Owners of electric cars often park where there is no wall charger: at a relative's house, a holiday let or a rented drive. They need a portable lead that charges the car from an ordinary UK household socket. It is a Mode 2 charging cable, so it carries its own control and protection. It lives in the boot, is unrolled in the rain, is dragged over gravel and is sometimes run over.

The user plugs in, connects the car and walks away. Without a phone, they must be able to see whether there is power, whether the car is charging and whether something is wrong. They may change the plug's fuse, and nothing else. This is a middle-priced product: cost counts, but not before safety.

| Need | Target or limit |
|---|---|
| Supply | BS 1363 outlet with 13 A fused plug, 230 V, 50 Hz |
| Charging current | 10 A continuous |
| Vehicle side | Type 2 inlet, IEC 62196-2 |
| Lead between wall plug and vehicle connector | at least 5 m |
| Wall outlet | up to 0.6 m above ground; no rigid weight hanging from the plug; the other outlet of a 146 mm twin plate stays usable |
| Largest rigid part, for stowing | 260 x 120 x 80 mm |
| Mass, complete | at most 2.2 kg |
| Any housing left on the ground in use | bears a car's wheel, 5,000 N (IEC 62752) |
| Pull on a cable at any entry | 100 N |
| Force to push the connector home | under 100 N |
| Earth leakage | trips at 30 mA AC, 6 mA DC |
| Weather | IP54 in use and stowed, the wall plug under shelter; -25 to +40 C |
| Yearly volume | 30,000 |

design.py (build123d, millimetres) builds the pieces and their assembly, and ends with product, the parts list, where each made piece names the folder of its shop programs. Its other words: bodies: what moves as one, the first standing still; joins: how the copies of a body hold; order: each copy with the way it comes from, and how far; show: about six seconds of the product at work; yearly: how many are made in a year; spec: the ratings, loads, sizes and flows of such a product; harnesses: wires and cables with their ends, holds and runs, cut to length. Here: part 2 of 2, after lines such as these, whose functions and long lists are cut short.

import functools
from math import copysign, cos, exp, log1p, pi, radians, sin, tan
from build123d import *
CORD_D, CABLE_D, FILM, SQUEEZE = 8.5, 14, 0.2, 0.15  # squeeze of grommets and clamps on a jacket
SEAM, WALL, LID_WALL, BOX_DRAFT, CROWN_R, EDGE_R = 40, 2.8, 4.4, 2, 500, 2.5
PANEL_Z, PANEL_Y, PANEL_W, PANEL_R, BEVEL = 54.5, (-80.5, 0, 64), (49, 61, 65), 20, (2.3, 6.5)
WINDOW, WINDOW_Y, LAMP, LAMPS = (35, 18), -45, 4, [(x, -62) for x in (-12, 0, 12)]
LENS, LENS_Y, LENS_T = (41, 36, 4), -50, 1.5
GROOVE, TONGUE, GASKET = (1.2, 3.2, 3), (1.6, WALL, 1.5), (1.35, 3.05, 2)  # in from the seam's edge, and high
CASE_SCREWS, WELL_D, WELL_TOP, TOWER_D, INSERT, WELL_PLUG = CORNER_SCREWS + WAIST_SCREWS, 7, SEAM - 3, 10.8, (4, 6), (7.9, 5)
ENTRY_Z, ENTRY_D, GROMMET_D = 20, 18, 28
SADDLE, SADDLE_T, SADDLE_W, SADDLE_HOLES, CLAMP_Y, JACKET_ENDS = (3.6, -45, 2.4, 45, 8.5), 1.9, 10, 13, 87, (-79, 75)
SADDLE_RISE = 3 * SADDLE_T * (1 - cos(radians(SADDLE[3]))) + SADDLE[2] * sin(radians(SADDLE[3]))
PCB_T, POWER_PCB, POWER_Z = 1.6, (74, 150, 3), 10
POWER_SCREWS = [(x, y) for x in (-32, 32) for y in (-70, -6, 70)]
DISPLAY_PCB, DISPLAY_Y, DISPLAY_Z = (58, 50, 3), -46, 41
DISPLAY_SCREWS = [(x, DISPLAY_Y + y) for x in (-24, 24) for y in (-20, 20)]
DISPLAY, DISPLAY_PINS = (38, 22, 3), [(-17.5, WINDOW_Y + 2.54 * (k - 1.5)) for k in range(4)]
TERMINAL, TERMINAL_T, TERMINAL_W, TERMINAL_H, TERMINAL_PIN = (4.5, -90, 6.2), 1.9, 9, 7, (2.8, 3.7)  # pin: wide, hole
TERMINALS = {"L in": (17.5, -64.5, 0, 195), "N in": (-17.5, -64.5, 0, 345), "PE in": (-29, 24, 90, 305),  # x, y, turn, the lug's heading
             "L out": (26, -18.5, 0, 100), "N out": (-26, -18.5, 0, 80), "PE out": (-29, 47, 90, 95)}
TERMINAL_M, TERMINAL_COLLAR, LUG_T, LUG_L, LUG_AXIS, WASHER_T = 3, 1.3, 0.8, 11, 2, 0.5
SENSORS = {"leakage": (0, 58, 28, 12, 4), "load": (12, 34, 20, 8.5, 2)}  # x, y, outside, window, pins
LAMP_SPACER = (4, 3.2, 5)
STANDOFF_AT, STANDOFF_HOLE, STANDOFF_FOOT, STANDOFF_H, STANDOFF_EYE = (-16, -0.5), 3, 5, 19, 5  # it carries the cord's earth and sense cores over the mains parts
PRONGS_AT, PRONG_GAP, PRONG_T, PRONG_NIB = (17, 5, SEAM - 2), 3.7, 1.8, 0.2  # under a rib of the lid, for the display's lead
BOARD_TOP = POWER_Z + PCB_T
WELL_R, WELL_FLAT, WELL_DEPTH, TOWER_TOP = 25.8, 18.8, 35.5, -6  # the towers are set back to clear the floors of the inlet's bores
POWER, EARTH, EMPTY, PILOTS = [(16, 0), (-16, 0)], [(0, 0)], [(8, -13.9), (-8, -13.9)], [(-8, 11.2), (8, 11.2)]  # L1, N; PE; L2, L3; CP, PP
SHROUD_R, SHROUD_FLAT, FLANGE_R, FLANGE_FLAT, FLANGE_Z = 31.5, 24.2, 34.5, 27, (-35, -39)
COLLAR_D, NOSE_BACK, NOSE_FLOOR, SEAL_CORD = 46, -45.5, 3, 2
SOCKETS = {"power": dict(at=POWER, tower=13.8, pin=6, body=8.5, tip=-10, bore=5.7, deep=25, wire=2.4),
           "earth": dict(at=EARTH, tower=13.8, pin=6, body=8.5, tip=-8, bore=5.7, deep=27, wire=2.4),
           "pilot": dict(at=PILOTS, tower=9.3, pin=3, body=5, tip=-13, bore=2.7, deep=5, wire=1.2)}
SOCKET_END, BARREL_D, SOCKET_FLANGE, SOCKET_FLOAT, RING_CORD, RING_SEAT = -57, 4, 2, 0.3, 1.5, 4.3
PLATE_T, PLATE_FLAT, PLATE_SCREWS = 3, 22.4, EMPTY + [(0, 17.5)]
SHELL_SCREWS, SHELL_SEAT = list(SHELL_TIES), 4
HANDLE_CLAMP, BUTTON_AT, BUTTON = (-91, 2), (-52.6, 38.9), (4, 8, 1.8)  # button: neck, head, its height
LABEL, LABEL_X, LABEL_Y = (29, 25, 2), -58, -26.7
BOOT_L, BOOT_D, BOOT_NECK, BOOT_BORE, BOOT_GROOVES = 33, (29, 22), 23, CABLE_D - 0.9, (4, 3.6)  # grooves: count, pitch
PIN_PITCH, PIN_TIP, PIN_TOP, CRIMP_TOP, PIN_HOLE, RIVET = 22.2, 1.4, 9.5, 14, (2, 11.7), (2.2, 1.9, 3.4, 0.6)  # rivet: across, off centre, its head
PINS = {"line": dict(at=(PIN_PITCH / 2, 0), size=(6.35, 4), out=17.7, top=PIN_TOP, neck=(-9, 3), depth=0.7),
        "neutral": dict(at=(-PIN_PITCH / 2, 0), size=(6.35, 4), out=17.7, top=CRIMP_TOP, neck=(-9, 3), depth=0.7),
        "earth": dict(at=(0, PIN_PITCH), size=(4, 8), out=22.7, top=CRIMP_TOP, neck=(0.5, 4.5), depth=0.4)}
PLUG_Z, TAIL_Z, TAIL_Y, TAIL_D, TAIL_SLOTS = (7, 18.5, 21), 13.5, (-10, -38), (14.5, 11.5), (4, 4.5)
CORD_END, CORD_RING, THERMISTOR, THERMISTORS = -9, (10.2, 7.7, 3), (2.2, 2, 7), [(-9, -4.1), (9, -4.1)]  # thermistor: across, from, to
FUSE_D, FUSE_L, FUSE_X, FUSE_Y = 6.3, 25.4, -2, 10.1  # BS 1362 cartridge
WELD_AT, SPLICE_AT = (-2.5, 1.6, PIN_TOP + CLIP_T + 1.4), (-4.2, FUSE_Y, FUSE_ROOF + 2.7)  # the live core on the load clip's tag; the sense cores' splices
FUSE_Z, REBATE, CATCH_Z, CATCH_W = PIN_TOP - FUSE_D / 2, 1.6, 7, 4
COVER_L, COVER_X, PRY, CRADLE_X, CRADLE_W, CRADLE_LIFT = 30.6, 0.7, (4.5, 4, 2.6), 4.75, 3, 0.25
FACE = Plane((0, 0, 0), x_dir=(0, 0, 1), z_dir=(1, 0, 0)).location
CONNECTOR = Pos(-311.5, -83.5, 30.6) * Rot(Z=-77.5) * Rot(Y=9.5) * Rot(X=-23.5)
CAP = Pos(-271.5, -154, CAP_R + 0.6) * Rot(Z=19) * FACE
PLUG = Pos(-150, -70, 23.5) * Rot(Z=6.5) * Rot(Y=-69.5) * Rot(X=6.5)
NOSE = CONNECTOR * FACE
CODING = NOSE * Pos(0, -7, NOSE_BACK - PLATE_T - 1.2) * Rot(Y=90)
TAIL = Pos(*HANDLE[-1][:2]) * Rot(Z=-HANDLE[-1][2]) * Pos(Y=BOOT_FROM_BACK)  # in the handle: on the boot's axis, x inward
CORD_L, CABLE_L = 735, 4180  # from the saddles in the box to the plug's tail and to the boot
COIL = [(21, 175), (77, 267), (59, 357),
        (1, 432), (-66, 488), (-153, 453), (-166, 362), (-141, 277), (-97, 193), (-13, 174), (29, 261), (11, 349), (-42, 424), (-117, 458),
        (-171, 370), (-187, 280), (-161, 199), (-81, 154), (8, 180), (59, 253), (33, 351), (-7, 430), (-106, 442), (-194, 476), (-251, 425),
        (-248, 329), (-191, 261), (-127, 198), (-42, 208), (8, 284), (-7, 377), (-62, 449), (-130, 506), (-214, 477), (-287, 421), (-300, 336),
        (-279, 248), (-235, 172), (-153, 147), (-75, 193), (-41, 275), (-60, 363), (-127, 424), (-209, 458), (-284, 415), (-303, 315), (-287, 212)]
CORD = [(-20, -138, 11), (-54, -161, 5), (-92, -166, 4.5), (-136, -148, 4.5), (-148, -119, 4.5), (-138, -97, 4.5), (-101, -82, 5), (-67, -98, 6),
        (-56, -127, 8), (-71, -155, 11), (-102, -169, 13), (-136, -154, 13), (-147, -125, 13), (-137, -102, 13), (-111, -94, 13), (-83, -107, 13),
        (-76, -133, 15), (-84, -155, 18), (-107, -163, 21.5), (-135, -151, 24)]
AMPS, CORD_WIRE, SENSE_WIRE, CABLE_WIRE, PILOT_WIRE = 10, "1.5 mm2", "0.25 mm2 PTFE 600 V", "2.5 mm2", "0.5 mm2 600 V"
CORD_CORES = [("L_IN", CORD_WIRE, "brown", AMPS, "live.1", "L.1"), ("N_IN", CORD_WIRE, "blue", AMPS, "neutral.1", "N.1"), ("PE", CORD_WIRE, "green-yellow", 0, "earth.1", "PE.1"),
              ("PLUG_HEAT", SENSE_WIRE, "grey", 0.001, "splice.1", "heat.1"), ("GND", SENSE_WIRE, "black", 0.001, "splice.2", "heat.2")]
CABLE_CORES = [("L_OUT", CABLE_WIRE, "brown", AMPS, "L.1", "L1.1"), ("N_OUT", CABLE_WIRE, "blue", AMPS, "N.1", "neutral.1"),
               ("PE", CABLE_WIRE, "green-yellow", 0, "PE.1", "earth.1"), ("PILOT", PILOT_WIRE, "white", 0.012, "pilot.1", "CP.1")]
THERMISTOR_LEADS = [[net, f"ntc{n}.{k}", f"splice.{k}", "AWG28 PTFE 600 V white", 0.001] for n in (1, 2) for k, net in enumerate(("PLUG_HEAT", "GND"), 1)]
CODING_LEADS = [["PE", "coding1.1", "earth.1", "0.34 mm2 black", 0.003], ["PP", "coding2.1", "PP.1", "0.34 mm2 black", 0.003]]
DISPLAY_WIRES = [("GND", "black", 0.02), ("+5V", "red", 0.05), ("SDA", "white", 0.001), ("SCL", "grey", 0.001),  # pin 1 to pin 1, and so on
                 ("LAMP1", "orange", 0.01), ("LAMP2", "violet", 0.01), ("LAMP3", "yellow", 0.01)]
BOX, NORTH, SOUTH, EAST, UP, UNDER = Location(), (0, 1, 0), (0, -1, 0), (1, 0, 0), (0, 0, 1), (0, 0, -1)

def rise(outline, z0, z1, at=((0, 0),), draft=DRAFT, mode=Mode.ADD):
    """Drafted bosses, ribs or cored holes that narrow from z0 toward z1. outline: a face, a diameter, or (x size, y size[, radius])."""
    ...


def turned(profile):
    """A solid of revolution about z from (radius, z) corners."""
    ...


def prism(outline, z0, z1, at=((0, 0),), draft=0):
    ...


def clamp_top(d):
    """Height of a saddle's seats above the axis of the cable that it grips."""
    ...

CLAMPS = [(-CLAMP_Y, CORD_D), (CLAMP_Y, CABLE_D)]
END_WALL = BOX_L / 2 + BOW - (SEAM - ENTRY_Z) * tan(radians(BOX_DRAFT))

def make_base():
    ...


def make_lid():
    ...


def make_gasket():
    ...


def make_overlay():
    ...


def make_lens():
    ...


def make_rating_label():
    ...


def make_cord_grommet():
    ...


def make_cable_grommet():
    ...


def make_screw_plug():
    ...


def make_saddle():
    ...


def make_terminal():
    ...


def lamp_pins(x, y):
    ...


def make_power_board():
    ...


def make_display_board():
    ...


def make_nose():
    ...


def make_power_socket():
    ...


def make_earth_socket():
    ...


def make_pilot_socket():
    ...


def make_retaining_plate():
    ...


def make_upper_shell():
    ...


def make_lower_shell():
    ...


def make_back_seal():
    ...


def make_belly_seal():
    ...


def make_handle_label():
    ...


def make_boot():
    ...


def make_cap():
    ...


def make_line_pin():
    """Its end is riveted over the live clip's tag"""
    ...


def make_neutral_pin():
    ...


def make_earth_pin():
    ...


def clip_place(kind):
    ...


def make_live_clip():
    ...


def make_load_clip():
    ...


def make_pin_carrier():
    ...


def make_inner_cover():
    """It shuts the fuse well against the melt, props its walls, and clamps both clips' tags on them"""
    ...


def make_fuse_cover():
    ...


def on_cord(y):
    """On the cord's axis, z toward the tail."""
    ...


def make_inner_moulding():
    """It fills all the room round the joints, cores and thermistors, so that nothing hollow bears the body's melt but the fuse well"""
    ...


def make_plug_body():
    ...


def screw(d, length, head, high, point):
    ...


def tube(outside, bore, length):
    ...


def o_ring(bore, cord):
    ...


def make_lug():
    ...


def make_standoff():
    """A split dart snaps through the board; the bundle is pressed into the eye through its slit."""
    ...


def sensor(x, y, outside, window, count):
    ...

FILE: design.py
def make_display():
    with BuildPart() as display:
        rise(DISPLAY, 5, 5 + DISPLAY[2], [(0, WINDOW_Y)], draft=0)
        rise((2.5, 10), 0, 5, [(s * DISPLAY_PINS[0][0], WINDOW_Y) for s in (-1, 1)], draft=0)
        rise(0.7, 0, -3, DISPLAY_PINS, draft=0)
    return display.part


def make_led():
    with BuildPart() as led:
        add(turned([(0, 0), (1.9, 0), (1.9, 1), (1.5, 1), (1.5, 3.7), (1.1, 4.7), (0, 5.2)]))
        rise((0.5, 0.5), 0, -4 - LAMP_SPACER[2], lamp_pins(0, 0), draft=0)
    return led.part


def make_resistor():
    return turned([(0, -4), (0.3, -4), (0.3, -3), (1.2, -3), (1.2, 3), (0.3, 3), (0.3, 4), (0, 4)])


def make_fuse():
    return turned([(0, -FUSE_L / 2), (FUSE_D / 2, -FUSE_L / 2), (FUSE_D / 2, -7.2), (2.9, -7.2), (2.9, 7.2), (FUSE_D / 2, 7.2), (FUSE_D / 2, FUSE_L / 2), (0, FUSE_L / 2)])


# ---- Wiring

def point(place, *xyz):
    return (place * Pos(*xyz)).position


def way(place, *xyz):
    return point(place, *xyz) - place.position


def spot(place, at, **what):
    """An end or a hold, given in the frame of the unit that carries it."""
    return {"at": list(point(place, *at)), **{key: list(way(place, *v).normalized()) if key in ("out", "along", "row") else v for key, v in what.items()}}


def led_by(place, *points):
    return [list(point(place, *p)) for p in points]


def dressed(*via, **more):
    return {"via": list(via), "dressed": True, **more}


def lug_place(name):
    x, y, _, heading = TERMINALS[name]
    return Pos(x, y, BOARD_TOP + TERMINAL_H) * Rot(Z=heading)


def lug_ends(side):
    return {name.split()[0]: spot(lug_place(name), (LUG_L, 0, LUG_AXIS), by=f"ring M{TERMINAL_M}", on=f"Terminal-{k}", out=EAST, drawn=f"Ring lug-{k}", after=f"Ring lug-{k}")
            for k, name in enumerate(TERMINALS, 1) if name.endswith(side)}


def jacketed(kind, d, start, end, cores, leads):
    """A cable whose cores go on, uncut, from both ends of its jacket to their terminals."""
    rows = list(enumerate(cores, 1))
    return {"cables": [{"kind": kind, "d": d, "from": start, "to": end,
                        "cores": [[net, str(k), str(k), f"{colour} {size}", amps] for k, (net, size, colour, amps, _, _) in rows]}],
            "wires": [[net, f"{jacket}.{k}", pin, f"{size} {colour}", amps] for k, (net, size, colour, amps, *pins) in rows for jacket, pin in zip((start, end), pins)] + leads}


def supply_cord():
    """At both ends the earth core is the longest of the three, so that it parts last. The thermistors lie in parallel on the sense cores."""
    crimp = lambda kind: spot(PLUG * Pos(*PINS[kind]["at"]), (PINS[kind]["size"][0] / 2, 0, PIN_HOLE[1]), by="crimp", on="Pin carrier-1", out=EAST, drawn=f"{kind.title()} pin-1")
    return {"name": "Supply cord", "after": "Cord ring-1",
            "ends": {"live": spot(PLUG, WELD_AT, by="weld", on="Load clip-1", out=(0.2, -1, 0.1)), "neutral": crimp("neutral"), "earth": crimp("earth"),
                     **{f"ntc{k}": spot(PLUG, (*at, THERMISTOR[2]), by="lead", on=f"Thermistor-{k}", out=UP, row=NORTH, pitch=0.9) for k, at in enumerate(THERMISTORS, 1)},
                     "splice": spot(PLUG, SPLICE_AT, by="splice", along=NORTH),
                     "plug": spot(PLUG, (0, CORD_END, TAIL_Z), by="strip", along=NORTH),
                     "box": spot(BOX, (0, JACKET_ENDS[0], ENTRY_Z + 0.4), by="strip", on="Base-1", along=NORTH),
                     **lug_ends("in"), "heat": {"board": "Power board-1", "ref": "J11", "after": "Terminal screw-3"}},
            "holds": {"tail": spot(PLUG, (0, TAIL_Y[1] + 2, TAIL_Z), by="Plug body-1", along=NORTH),
                      "saddle": spot(BOX, (0, -CLAMP_Y, ENTRY_Z), by="Saddle-1", along=NORTH),
                      "standoff": spot(BOX, (*STANDOFF_AT, BOARD_TOP + STANDOFF_H), by="Wire standoff-1", along=NORTH, after="Terminal screw-3")},
            "runs": [["plug", 10.3, "live"], ["plug", 14.1, "neutral"], ["plug", 40, *led_by(PLUG, (3.5, 0, 14.3), (8, 13, 16), (7, 20, 13)), "earth"],
                     dressed("plug", 20, *led_by(PLUG, (-3, -1, 15.2)), "splice", cover="sleeve"),
                     dressed("ntc1", 22, *led_by(PLUG, (-8.5, -4, 13), (-5, -1.5, 15.3)), "splice"),
                     dressed("ntc2", 27, *led_by(PLUG, (8, -4, 13), (2, -2.5, 17)), "splice"),
                     ["box", 8, "saddle", CORD_L, [0, -END_WALL - 5, ENTRY_Z], *led_by(BOX, *CORD), "tail", 27, "plug"],
                     ["box", 15, "L"], ["box", 15, "N"], dressed("box", 84, [-3, -64, 26], [-9, -50, 32], [-14, -28, 32], "standoff", cover="sleeve"),
                     ["standoff", 25, "heat"], ["standoff", 22, "PE"]],
            **jacketed("3x1.5+2x0.25 black rubber cable", CORD_D, "plug", "box", CORD_CORES, THERMISTOR_LEADS)}


def vehicle_cable():
    """Live and neutral pass the leakage sensor, live also the load sensor, and are sleeved over the low-voltage side; earth and pilot go round.
    The earth core has the most slack: a bow in the box and a loop in the handle."""
    barrels = {"L1": "Power socket-1", "neutral": "Power socket-2", "earth": "Earth socket-1", "CP": "Pilot socket-1", "PP": "Pilot socket-2"}
    return {"name": "Vehicle cable", "after": "Coding resistor-1",
            "ends": {**{name: spot(NOSE, (*at, SOCKET_END), by="crimp", on="Retaining plate-1", out=UNDER, drawn=barrels[name]) for name, at in zip(barrels, POWER + EARTH + PILOTS)},
                     **{f"coding{k}": spot(CODING, (0, 0, 4 * s), by="lead", on="Coding resistor-1", out=(0, 0, s)) for k, s in enumerate((-1, 1), 1)},
                     "handle": spot(CONNECTOR * Pos(*HANDLE_CLAMP), (8, 0, 0), by="strip", on="Lower shell-1", along=EAST),
                     "box": spot(BOX, (0, JACKET_ENDS[1], ENTRY_Z), by="strip", on="Base-1", along=SOUTH),
                     **lug_ends("out"), "pilot": {"board": "Power board-1", "ref": "J7", "after": "Terminal screw-6"}},
            "holds": {"saddle": spot(BOX, (0, CLAMP_Y, ENTRY_Z), by="Saddle-2", along=NORTH),
                      "boot": spot(CONNECTOR * TAIL, (-BOOT_L / 2, 0, 0), by="Boot-1", along=EAST),
                      "clamp": spot(CONNECTOR, (*HANDLE_CLAMP, 0), by="Saddle-3", along=EAST)},
            "runs": [["box", 12, "saddle", CABLE_L, *[[x, y, CABLE_D / 2] for x, y in COIL], "boot", 134, *led_by(CONNECTOR, (-151, 23.3, 0), (-113, 4.5, 0)), "clamp", 8, "handle"],
                     ["handle", 33, "L1"], ["handle", 33, "neutral"], ["handle", 32, "CP"],
                     dressed("handle", 85, *led_by(NOSE * Rot(Z=30), (-2, -3, -66), (-2, -13, -60), (0, -22, -66), (1, -21, -76), (2, -10, -80), (2, -1, -72)), "earth"),
                     ["coding1", 31, *led_by(NOSE, (-9.5, -6, -56), (-5, -2, -64)), "earth"], ["coding2", 32, *led_by(NOSE, (9, -5, -54), (8, 5, -63)), "PP"],
                     dressed("box", 89, [2.3, 65, 24], [2.3, 52, 24.5], [11, 40, 22], [12.5, 28, 22], [21.5, 5, 24.5], "L", cover="brown sleeve"),
                     dressed("box", 91, [-2.3, 65, 24], [-2.3, 51, 25], [-20, 30, 27], [-21.5, 12, 26.5], "N", cover="blue sleeve"),
                     ["box", 50, [-12, 68, 24], [-24, 71, 28], "PE"], ["box", 41, [12, 68, 23], [22, 73, 22], "pilot"]],
            **jacketed("3x2.5+1x0.5 green cable", CABLE_D, "box", "handle", CABLE_CORES, CODING_LEADS)}


def display_lead():
    """Long enough to be plugged while the lid lies beside the base; its slack folds over the low-voltage side, clear of the seam."""
    return {"name": "Display lead", "after": "Display-1",
            "ends": {"power": {"board": "Power board-1", "ref": "J10"}, "display": {"board": "Display board-1", "ref": "J1"}},
            "holds": {"prongs": spot(BOX, PRONGS_AT, by="Lid-1", along=NORTH, after="Board screw-7")},
            "runs": [{"via": ["display", 34, "prongs", 100, [18, 30, 36.5], [7, 46, 36], [-5, 34, 34], "power"], "cover": "grey sleeve"}],
            "wires": [[net, f"power.{k}", f"display.{k}", f"AWG26 {colour}", amps] for k, (net, colour, amps) in enumerate(DISPLAY_WIRES, 1)]}


if __name__ == "__main__":
    tapping, long_tapping = screw(2.9, 9.5, 5.5, 2.4, (1.15, 2.3)), screw(2.9, 13, 5.5, 2.4, (1.15, 2.3))
    case_screw, terminal_screw = screw(3, 10, 5.6, 2.4, (0.35, 0.35)), screw(3, 5, 5.6, 2.4, (0.35, 0.35))
    saddle, terminal, lug, led, screw_plug = make_saddle(), make_terminal(), make_lug(), make_led(), make_screw_plug()
    power_socket, pilot_socket, thermistor = make_power_socket(), make_pilot_socket(), prism(*THERMISTOR)
    power, pilot, over = SOCKETS["power"], SOCKETS["pilot"], Rot(X=180)
    saddles = [*[Pos(0, y, ENTRY_Z + clamp_top(d)) for y, d in CLAMPS], CONNECTOR * Pos(*HANDLE_CLAMP, clamp_top(CABLE_D)) * Rot(Z=90)]
    ring_z, lug_top, lamp_z = NOSE_BACK + (SOCKET_FLANGE + RING_SEAT) / 2, Pos(Z=LUG_T), DISPLAY_Z + PCB_T + LAMP_SPACER[2]
    assembly = Compound(children=[
        Location() * make_base(),  # Base-1
        Location() * make_lid(),  # Lid-1
        Pos(Z=SEAM + GROOVE[2] - GASKET[2]) * make_gasket(),  # Gasket-1
        Pos(Z=PANEL_Z) * make_overlay(),  # Overlay-1
        Pos(0, LENS_Y, PANEL_Z - LENS_T) * make_lens(),  # Lens-1
        Pos(Z=0.1) * make_rating_label(),  # Rating label-1
        Pos(0, -END_WALL, ENTRY_Z) * Rot(X=90 + BOX_DRAFT) * make_cord_grommet(),  # Cord grommet-1
        Pos(0, END_WALL, ENTRY_Z) * Rot(X=-90 - BOX_DRAFT) * make_cable_grommet(),  # Cable grommet-1
        *[Pos(*p, SEAM) * over * tube(INSERT[0], 3, -INSERT[1]) for p in CASE_SCREWS],  # Insert
        *[Pos(*p, WELL_TOP) * over * case_screw for p in CASE_SCREWS],  # Case screw
        *[Pos(*p) * screw_plug for p in CASE_SCREWS],  # Screw plug
        *[CONNECTOR * Pos(*p, -SHELL_SEAT - 3 - WELL_PLUG[1]) * screw_plug for p in SHELL_SCREWS],  # Screw plug
        *[place * Pos(Z=SADDLE_RISE) * saddle for place in saddles],  # Saddle
        *[place * Pos(s * SADDLE_HOLES, 0, SADDLE_T) * tapping for place in saddles for s in (-1, 1)],  # Saddle screw
        Pos(Z=POWER_Z) * make_power_board(),  # Power board-1
        Pos(Z=DISPLAY_Z) * make_display_board(),  # Display board-1
        *[Pos(*p, BOARD_TOP) * tapping for p in POWER_SCREWS],  # Board screw
        *[Pos(*p, DISPLAY_Z) * over * tapping for p in DISPLAY_SCREWS],  # Board screw
        *[Pos(x, y, BOARD_TOP + TERMINAL_H - TERMINAL_T) * Rot(Z=turn) * terminal for x, y, turn, _ in TERMINALS.values()],  # Terminal
        *[lug_place(name) * lug for name in TERMINALS],  # Ring lug
        *[lug_place(name) * lug_top * tube(7, 3.2, WASHER_T) for name in TERMINALS],  # Spring washer
        *[lug_place(name) * lug_top * Pos(Z=WASHER_T) * terminal_screw for name in TERMINALS],  # Terminal screw
        Pos(*SENSORS["leakage"][:2], BOARD_TOP) * sensor(*SENSORS["leakage"]),  # Leakage sensor-1
        Pos(*SENSORS["load"][:2], BOARD_TOP) * sensor(*SENSORS["load"]),  # Load sensor-1
        Pos(*STANDOFF_AT, BOARD_TOP) * make_standoff(),  # Wire standoff-1
        Pos(Z=DISPLAY_Z + PCB_T) * make_display(),  # Display-1
        *[Pos(*p, DISPLAY_Z + PCB_T) * tube(*LAMP_SPACER) for p in LAMPS],  # LED spacer
        Pos(*LAMPS[0], lamp_z) * led,  # Charge LED-1
        Pos(*LAMPS[1], lamp_z) * led,  # Power LED-1
        Pos(*LAMPS[2], lamp_z) * led,  # Fault LED-1
        NOSE * make_nose(),  # Nose-1
        *[NOSE * Pos(*p, power["tip"]) * power_socket for p in POWER],  # Power socket
        NOSE * Pos(Z=SOCKETS["earth"]["tip"]) * make_earth_socket(),  # Earth socket-1
        *[NOSE * Pos(*p, pilot["tip"]) * pilot_socket for p in PILOTS],  # Pilot socket
        *[NOSE * Pos(*p, ring_z) * o_ring(power["body"], RING_CORD) for p in POWER + EARTH],  # Power O-ring
        *[NOSE * Pos(*p, ring_z) * o_ring(pilot["body"], RING_CORD) for p in PILOTS],  # Pilot O-ring
        NOSE * Pos(Z=FLANGE_Z[1] - 1.4) * o_ring(COLLAR_D, SEAL_CORD),  # Nose O-ring-1
        NOSE * Pos(Z=NOSE_BACK) * make_retaining_plate(),  # Retaining plate-1
        *[NOSE * Pos(*p, NOSE_BACK - PLATE_T) * over * tapping for p in PLATE_SCREWS],  # Plate screw
        CODING * make_resistor(),  # Coding resistor-1
        CONNECTOR * make_lower_shell(),  # Lower shell-1
        CONNECTOR * make_back_seal(),  # Back seal-1
        CONNECTOR * make_belly_seal(),  # Belly seal-1
        CONNECTOR * make_upper_shell(),  # Upper shell-1
        *[CONNECTOR * Pos(*p, -SHELL_SEAT) * over * long_tapping for p in SHELL_SCREWS],  # Shell screw
        CONNECTOR * Pos(LABEL_X, LABEL_Y) * Rot(X=90) * make_handle_label(),  # Handle label-1
        CONNECTOR * TAIL * FACE * make_boot(),  # Boot-1
        CAP * make_cap(),  # Cap-1
        PLUG * Pos(*PINS["line"]["at"]) * make_line_pin(),  # Line pin-1
        PLUG * Pos(*PINS["neutral"]["at"]) * make_neutral_pin(),  # Neutral pin-1
        PLUG * Pos(*PINS["earth"]["at"]) * make_earth_pin(),  # Earth pin-1
        PLUG * make_pin_carrier(),  # Pin carrier-1
        PLUG * clip_place("live") * make_live_clip(),  # Live clip-1
        PLUG * clip_place("load") * make_load_clip(),  # Load clip-1
        PLUG * make_inner_cover(),  # Inner cover-1
        *[PLUG * Pos(*p) * thermistor for p in THERMISTORS],  # Thermistor
        PLUG * on_cord(CORD_END - 0.5) * tube(*CORD_RING),  # Cord ring-1
        PLUG * make_inner_moulding(),  # Inner moulding-1
        PLUG * make_plug_body(),  # Plug body-1
        PLUG * Pos(FUSE_X, FUSE_Y, FUSE_Z) * Rot(Y=90) * make_fuse(),  # Fuse-1
        PLUG * Pos(FUSE_X, FUSE_Y) * make_fuse_cover(),  # Fuse cover-1
    ])


def made(name, material, finish, **more):
    return {name: {"folder": name.lower().replace(" ", "_"), "material": material, "finish": finish, **more}}


def copies(name, first, last=None):
    return [f"{name}-{k}" for k in (range(first, last + 1) if last else range(1, first + 1))]


def put(names, place=Location(), side=(0, 0, 1), travel=40):
    return {"put": [names] if isinstance(names, str) else names, "from": list(way(place, *side)), "travel": travel}


def lugs_screwed(*numbers):
    return [put(f"{name}-{k}") for k in numbers for name in ("Ring lug", "Spring washer", "Terminal screw")]


BLACK, LAMP_NAMES = "#1e1e20 plastic", ["Charge LED", "Power LED", "Fault LED"]
PIN_NAMES = ["Line pin-1", "Neutral pin-1", "Earth pin-1"]
product = {
    "name": "Mode 2 portable EV charging cable, 10 A",
    "yearly": 30000,
    "pieces": {
        **made("Base", "PC-ABS V0", BLACK), **made("Lid", "PC-GF20 V0", BLACK), **made("Gasket", "silicone", "black rubber"),
        **made("Overlay", "polyester film", "#e4e4e6 plastic"), **made("Lens", "PC", "clear"), **made("Rating label", "polyester film", "#d0d0d2 plastic"),
        **made("Cord grommet", "rubber EPDM", "black rubber"), **made("Cable grommet", "rubber EPDM", "black rubber"),
        **made("Screw plug", "rubber EPDM", "black rubber"), **made("Saddle", "steel DC01", "zinc steel"), **made("Terminal", "brass C260", "tin"),
        **made("Power board", "FR4", "green plastic"), **made("Display board", "FR4", "green plastic"),
        **made("Nose", "PA6-GF30 V0", BLACK), **made("Retaining plate", "PA6-GF30 V0", BLACK),
        **made("Power socket", "brass C360", "silver"), **made("Earth socket", "brass C360", "silver"), **made("Pilot socket", "brass C360", "silver"),
        **made("Lower shell", "PC-ABS V0", "white plastic"), **made("Upper shell", "PC-ABS V0", "white plastic"),
        **made("Back seal", "silicone", "black rubber"), **made("Belly seal", "silicone", "black rubber"),
        **made("Handle label", "polyester film", "#d0d0d2 plastic"), **made("Boot", "TPE", "black rubber"), **made("Cap", "TPE", "black rubber"),
        **made("Line pin", "brass C260", "nickel", set=True), **made("Neutral pin", "brass C260", "nickel"), **made("Earth pin", "brass C260", "nickel"),
        **made("Pin carrier", "PBT-GF30 V0", BLACK), **made("Inner moulding", "TPE", "black rubber"),
        **made("Live clip", "phosphor bronze", "tin", flexible=True), **made("Load clip", "phosphor bronze", "tin", flexible=True),
        **made("Inner cover", "PBT-GF30 V0", BLACK), **made("Plug body", "TPE", "black rubber"), **made("Fuse cover", "PA6 V0", BLACK),
        "Insert": {"bought": "INSERT M3x6"}, "Case screw": {"bought": "ISO7045 M3x10"}, "Terminal screw": {"bought": "ISO7045 M3x5"},
        **{name: {"bought": "TAPPING 2.9x9.5"} for name in ("Saddle screw", "Board screw", "Plate screw")},
        "Shell screw": {"bought": "TAPPING 2.9x13"}, "Spring washer": {"bought": "DIN137 M3"},
        "Power O-ring": {"bought": "ORING 8.5x1.5"}, "Pilot O-ring": {"bought": "ORING 5x1.5"}, "Nose O-ring": {"bought": "ORING 46x2"},
        **{name: {"bought": f"{colour} LED, T-1, 2 V 20 mA, leads cut to 9 mm", "material": "epoxy", "finish": f"{colour} plastic", "grams": 0.1}
           for name, colour in zip(LAMP_NAMES, ("red", "green", "yellow"))},
        "LED spacer": {"bought": "LED spacer 4 x 5", "material": "PA6", "finish": BLACK, "grams": 0.03},
        "Wire standoff": {"bought": "push-in wire standoff clip for a 5 mm bundle, 19 high, 3 mm hole", "material": "PA6 V0", "finish": "white plastic", "grams": 0.3},
        "Ring lug": {"bought": "crimp ring lug DIN 46234 3-2.5", "material": "copper", "finish": "tin", "grams": 0.7},
        "Leakage sensor": {"bought": "residual current sensor 30 mA AC 6 mA DC, 12 V 0.1 W", "material": "PBT-GF30", "finish": BLACK, "grams": 18},
        "Load sensor": {"bought": "current transformer 20 A 1000:1", "material": "PBT-GF30", "finish": BLACK, "grams": 9},
        "Display": {"bought": "OLED display module I2C 5 V 0.1 W", "material": "glass", "finish": "#3c3c40 plastic", "grams": 5},
        "Coding resistor": {"bought": "resistor 1.5 kohm 0.5 W, with sleeved leads of 40 mm", "material": "ceramic", "finish": "blue paint", "grams": 0.3},
        "Thermistor": {"bought": "NTC thermistor 10 kohm with PTFE leads, sleeved for 4 kV", "material": "epoxy", "finish": BLACK, "grams": 0.1},
        "Cord ring": {"bought": "crimp ring for 8.5 mm cord", "material": "brass C260", "finish": "brass", "grams": 0.9},
        "Fuse": {"bought": "fuse 13 A BS 1362 6.3 x 25.4", "material": "ceramic", "finish": "white paint", "grams": 2.4},
    },
    "bodies": {"frame": ["Base-1"]},

    "joins": [
        *[[name, "Lid-1", "press"] for name in copies("Insert", 6)],  # knurled, and pressed in hot
        *[[name, "Base-1", "press"] for name in copies("Screw plug", 6)], *[[name, "Lower shell-1", "press"] for name in copies("Screw plug", 7, 12)],
        ["Lens-1", "Lid-1", "glue"], ["Overlay-1", "Lid-1", "glue"], ["Overlay-1", "Lens-1", "glue"], ["Rating label-1", "Base-1", "glue"],
        ["Cord grommet-1", "Base-1", "snap"], ["Cable grommet-1", "Base-1", "snap"], ["Wire standoff-1", "Power board-1", "snap"],
        *[[name, "Power board-1", "solder"] for name in (*copies("Terminal", 6), "Leakage sensor-1", "Load sensor-1")],
        *[[f"{name}-1", "Display board-1", "solder"] for name in ("Display", *LAMP_NAMES)],
        ["Coding resistor-1", "Retaining plate-1", "glue"],  # its sleeved leads are crimped in the earth and PP sockets
        ["Handle label-1", "Upper shell-1", "glue"], ["Handle label-1", "Lower shell-1", "glue"], ["Cap-1", "Upper shell-1", "snap"], ["Cap-1", "Lower shell-1", "snap"],
        *[["Pin carrier-1", name, "overmould"] for name in PIN_NAMES], ["Line pin-1", "Live clip-1", "stake"],
        ["Inner cover-1", "Pin carrier-1", "weld"],  # ultrasonic, all round; the weld's bead is not drawn
        *[["Inner moulding-1", name, "overmould"] for name in ("Pin carrier-1", "Inner cover-1", "Live clip-1", "Load clip-1", "Cord ring-1", *copies("Thermistor", 2))],
        ["Plug body-1", "Pin carrier-1", "overmould"], ["Plug body-1", "Inner moulding-1", "overmould"], ["Fuse cover-1", "Pin carrier-1", "snap"],
        ["Live clip-1", "Fuse-1", "clamp"], ["Load clip-1", "Fuse-1", "clamp"],
    ],
    # the cores are crimped in lugs, pins and the sockets' annealed barrels; the earth socket's barrel takes the resistor's lead beside its core
    "harnesses": [supply_cord(), vehicle_cable(), display_lead()],
    # grommets and boot are slid on before the cores are crimped; plug and connector are built on their cables, which are then wired into the box
    "order": [
        {"group": "plug", "steps": [
            {"put": PIN_NAMES}, put("Pin carrier-1", PLUG), put(["Live clip-1", "Load clip-1"], PLUG), put("Inner cover-1", PLUG),
            put([*copies("Thermistor", 2), "Cord ring-1"], PLUG), put("Inner moulding-1", PLUG), put("Plug body-1", PLUG),
            {"group": "fuse", "steps": [
                {"put": ["Fuse cover-1"]}, {"put": ["Fuse-1"], "path": [list(way(PLUG, 0, 0, CRADLE_LIFT)), list(way(PLUG, 30, 0, 0))]}]},
            put("@fuse", PLUG, UNDER)]},
        {"put": ["Base-1"]},
        {"group": "power board", "steps": [{"put": ["Power board-1"]}, put([*copies("Terminal", 6), "Leakage sensor-1", "Load sensor-1"]), put("Wire standoff-1")]},
        put("@power board"), put(copies("Board screw", 6)),
        put("@plug", travel=80), put("Cord grommet-1", side=SOUTH, travel=15), *lugs_screwed(1, 2, 3), put("Saddle-1"), put(copies("Saddle screw", 2)),
        {"group": "connector", "steps": [
            {"put": ["Lower shell-1"]},
            {"group": "nose", "steps": [
                {"put": ["Nose-1"]}, put("Nose O-ring-1", NOSE, UNDER),
                {"group": "contacts", "steps": [  # the cores are threaded through the plate and crimped; each O-ring is rolled on up to its flange
                    {"put": ["Retaining plate-1"]}, put([*copies("Power socket", 2), "Earth socket-1", *copies("Pilot socket", 2)], NOSE),
                    put([*copies("Power O-ring", 3), *copies("Pilot O-ring", 2)], NOSE, travel=50), put("Coding resistor-1", NOSE, UNDER)]},
                put("@contacts", NOSE, UNDER, 50), put(copies("Plate screw", 3), NOSE, UNDER)]},
            put("@nose", CONNECTOR, travel=45), put("Boot-1", CONNECTOR), put("Saddle-3", CONNECTOR), put(copies("Saddle screw", 5, 6), CONNECTOR),
            put(["Back seal-1", "Belly seal-1"], CONNECTOR), put("Upper shell-1", CONNECTOR, travel=50), put(copies("Shell screw", 6), CONNECTOR, UNDER, 50),
            put(copies("Screw plug", 7, 12), CONNECTOR, UNDER), put("Handle label-1", CONNECTOR, (0, -1, 0)), put("Cap-1", CONNECTOR, (0, 1, 0))]},
        put("@connector", travel=80), put("Cable grommet-1", side=NORTH, travel=15), *lugs_screwed(4, 5, 6), put("Saddle-2"), put(copies("Saddle screw", 3, 4)),
        {"group": "lid", "steps": [
            {"put": ["Lid-1"]}, put(copies("Insert", 6), side=UNDER), put("Lens-1"), put("Overlay-1"), put("Gasket-1", side=UNDER),
            {"group": "display", "steps": [{"put": ["Display board-1"]}, put(copies("LED spacer", 3)), put([f"{name}-1" for name in ("Display", *LAMP_NAMES)])]},
            put("@display", side=UNDER), put(copies("Board screw", 7, 10), side=UNDER)]},
        put("@lid"), put(copies("Case screw", 6), side=UNDER, travel=55), put(copies("Screw plug", 6), side=UNDER), put("Rating label-1", side=UNDER),
    ],
    "show": [{"light": False, "seconds": 1}, {"light": True, "seconds": 2}, {"light": False, "seconds": 0.5}, {"light": True, "seconds": 2.5}],
    # IP54 holds for the box and for the capped or mated connector; the mains plug must stay dry
    "spec": {"volts": 230, "amps": AMPS, "hz": 50, "ka": 1.5, "watts_lost": 4, "ip": 54,
             "loads": [{"on": "Lid-1", "newtons": 5000, "way": [0, 0, -1]}],  # a car's wheel, IEC 62752
             "mates": [["Nose-1", "type 2 female", list(point(NOSE, 0, 0, TOWER_TOP)), list(way(NOSE, 0, 0, 1))], ["Pin carrier-1", "BS 1363 plug"]]},
}
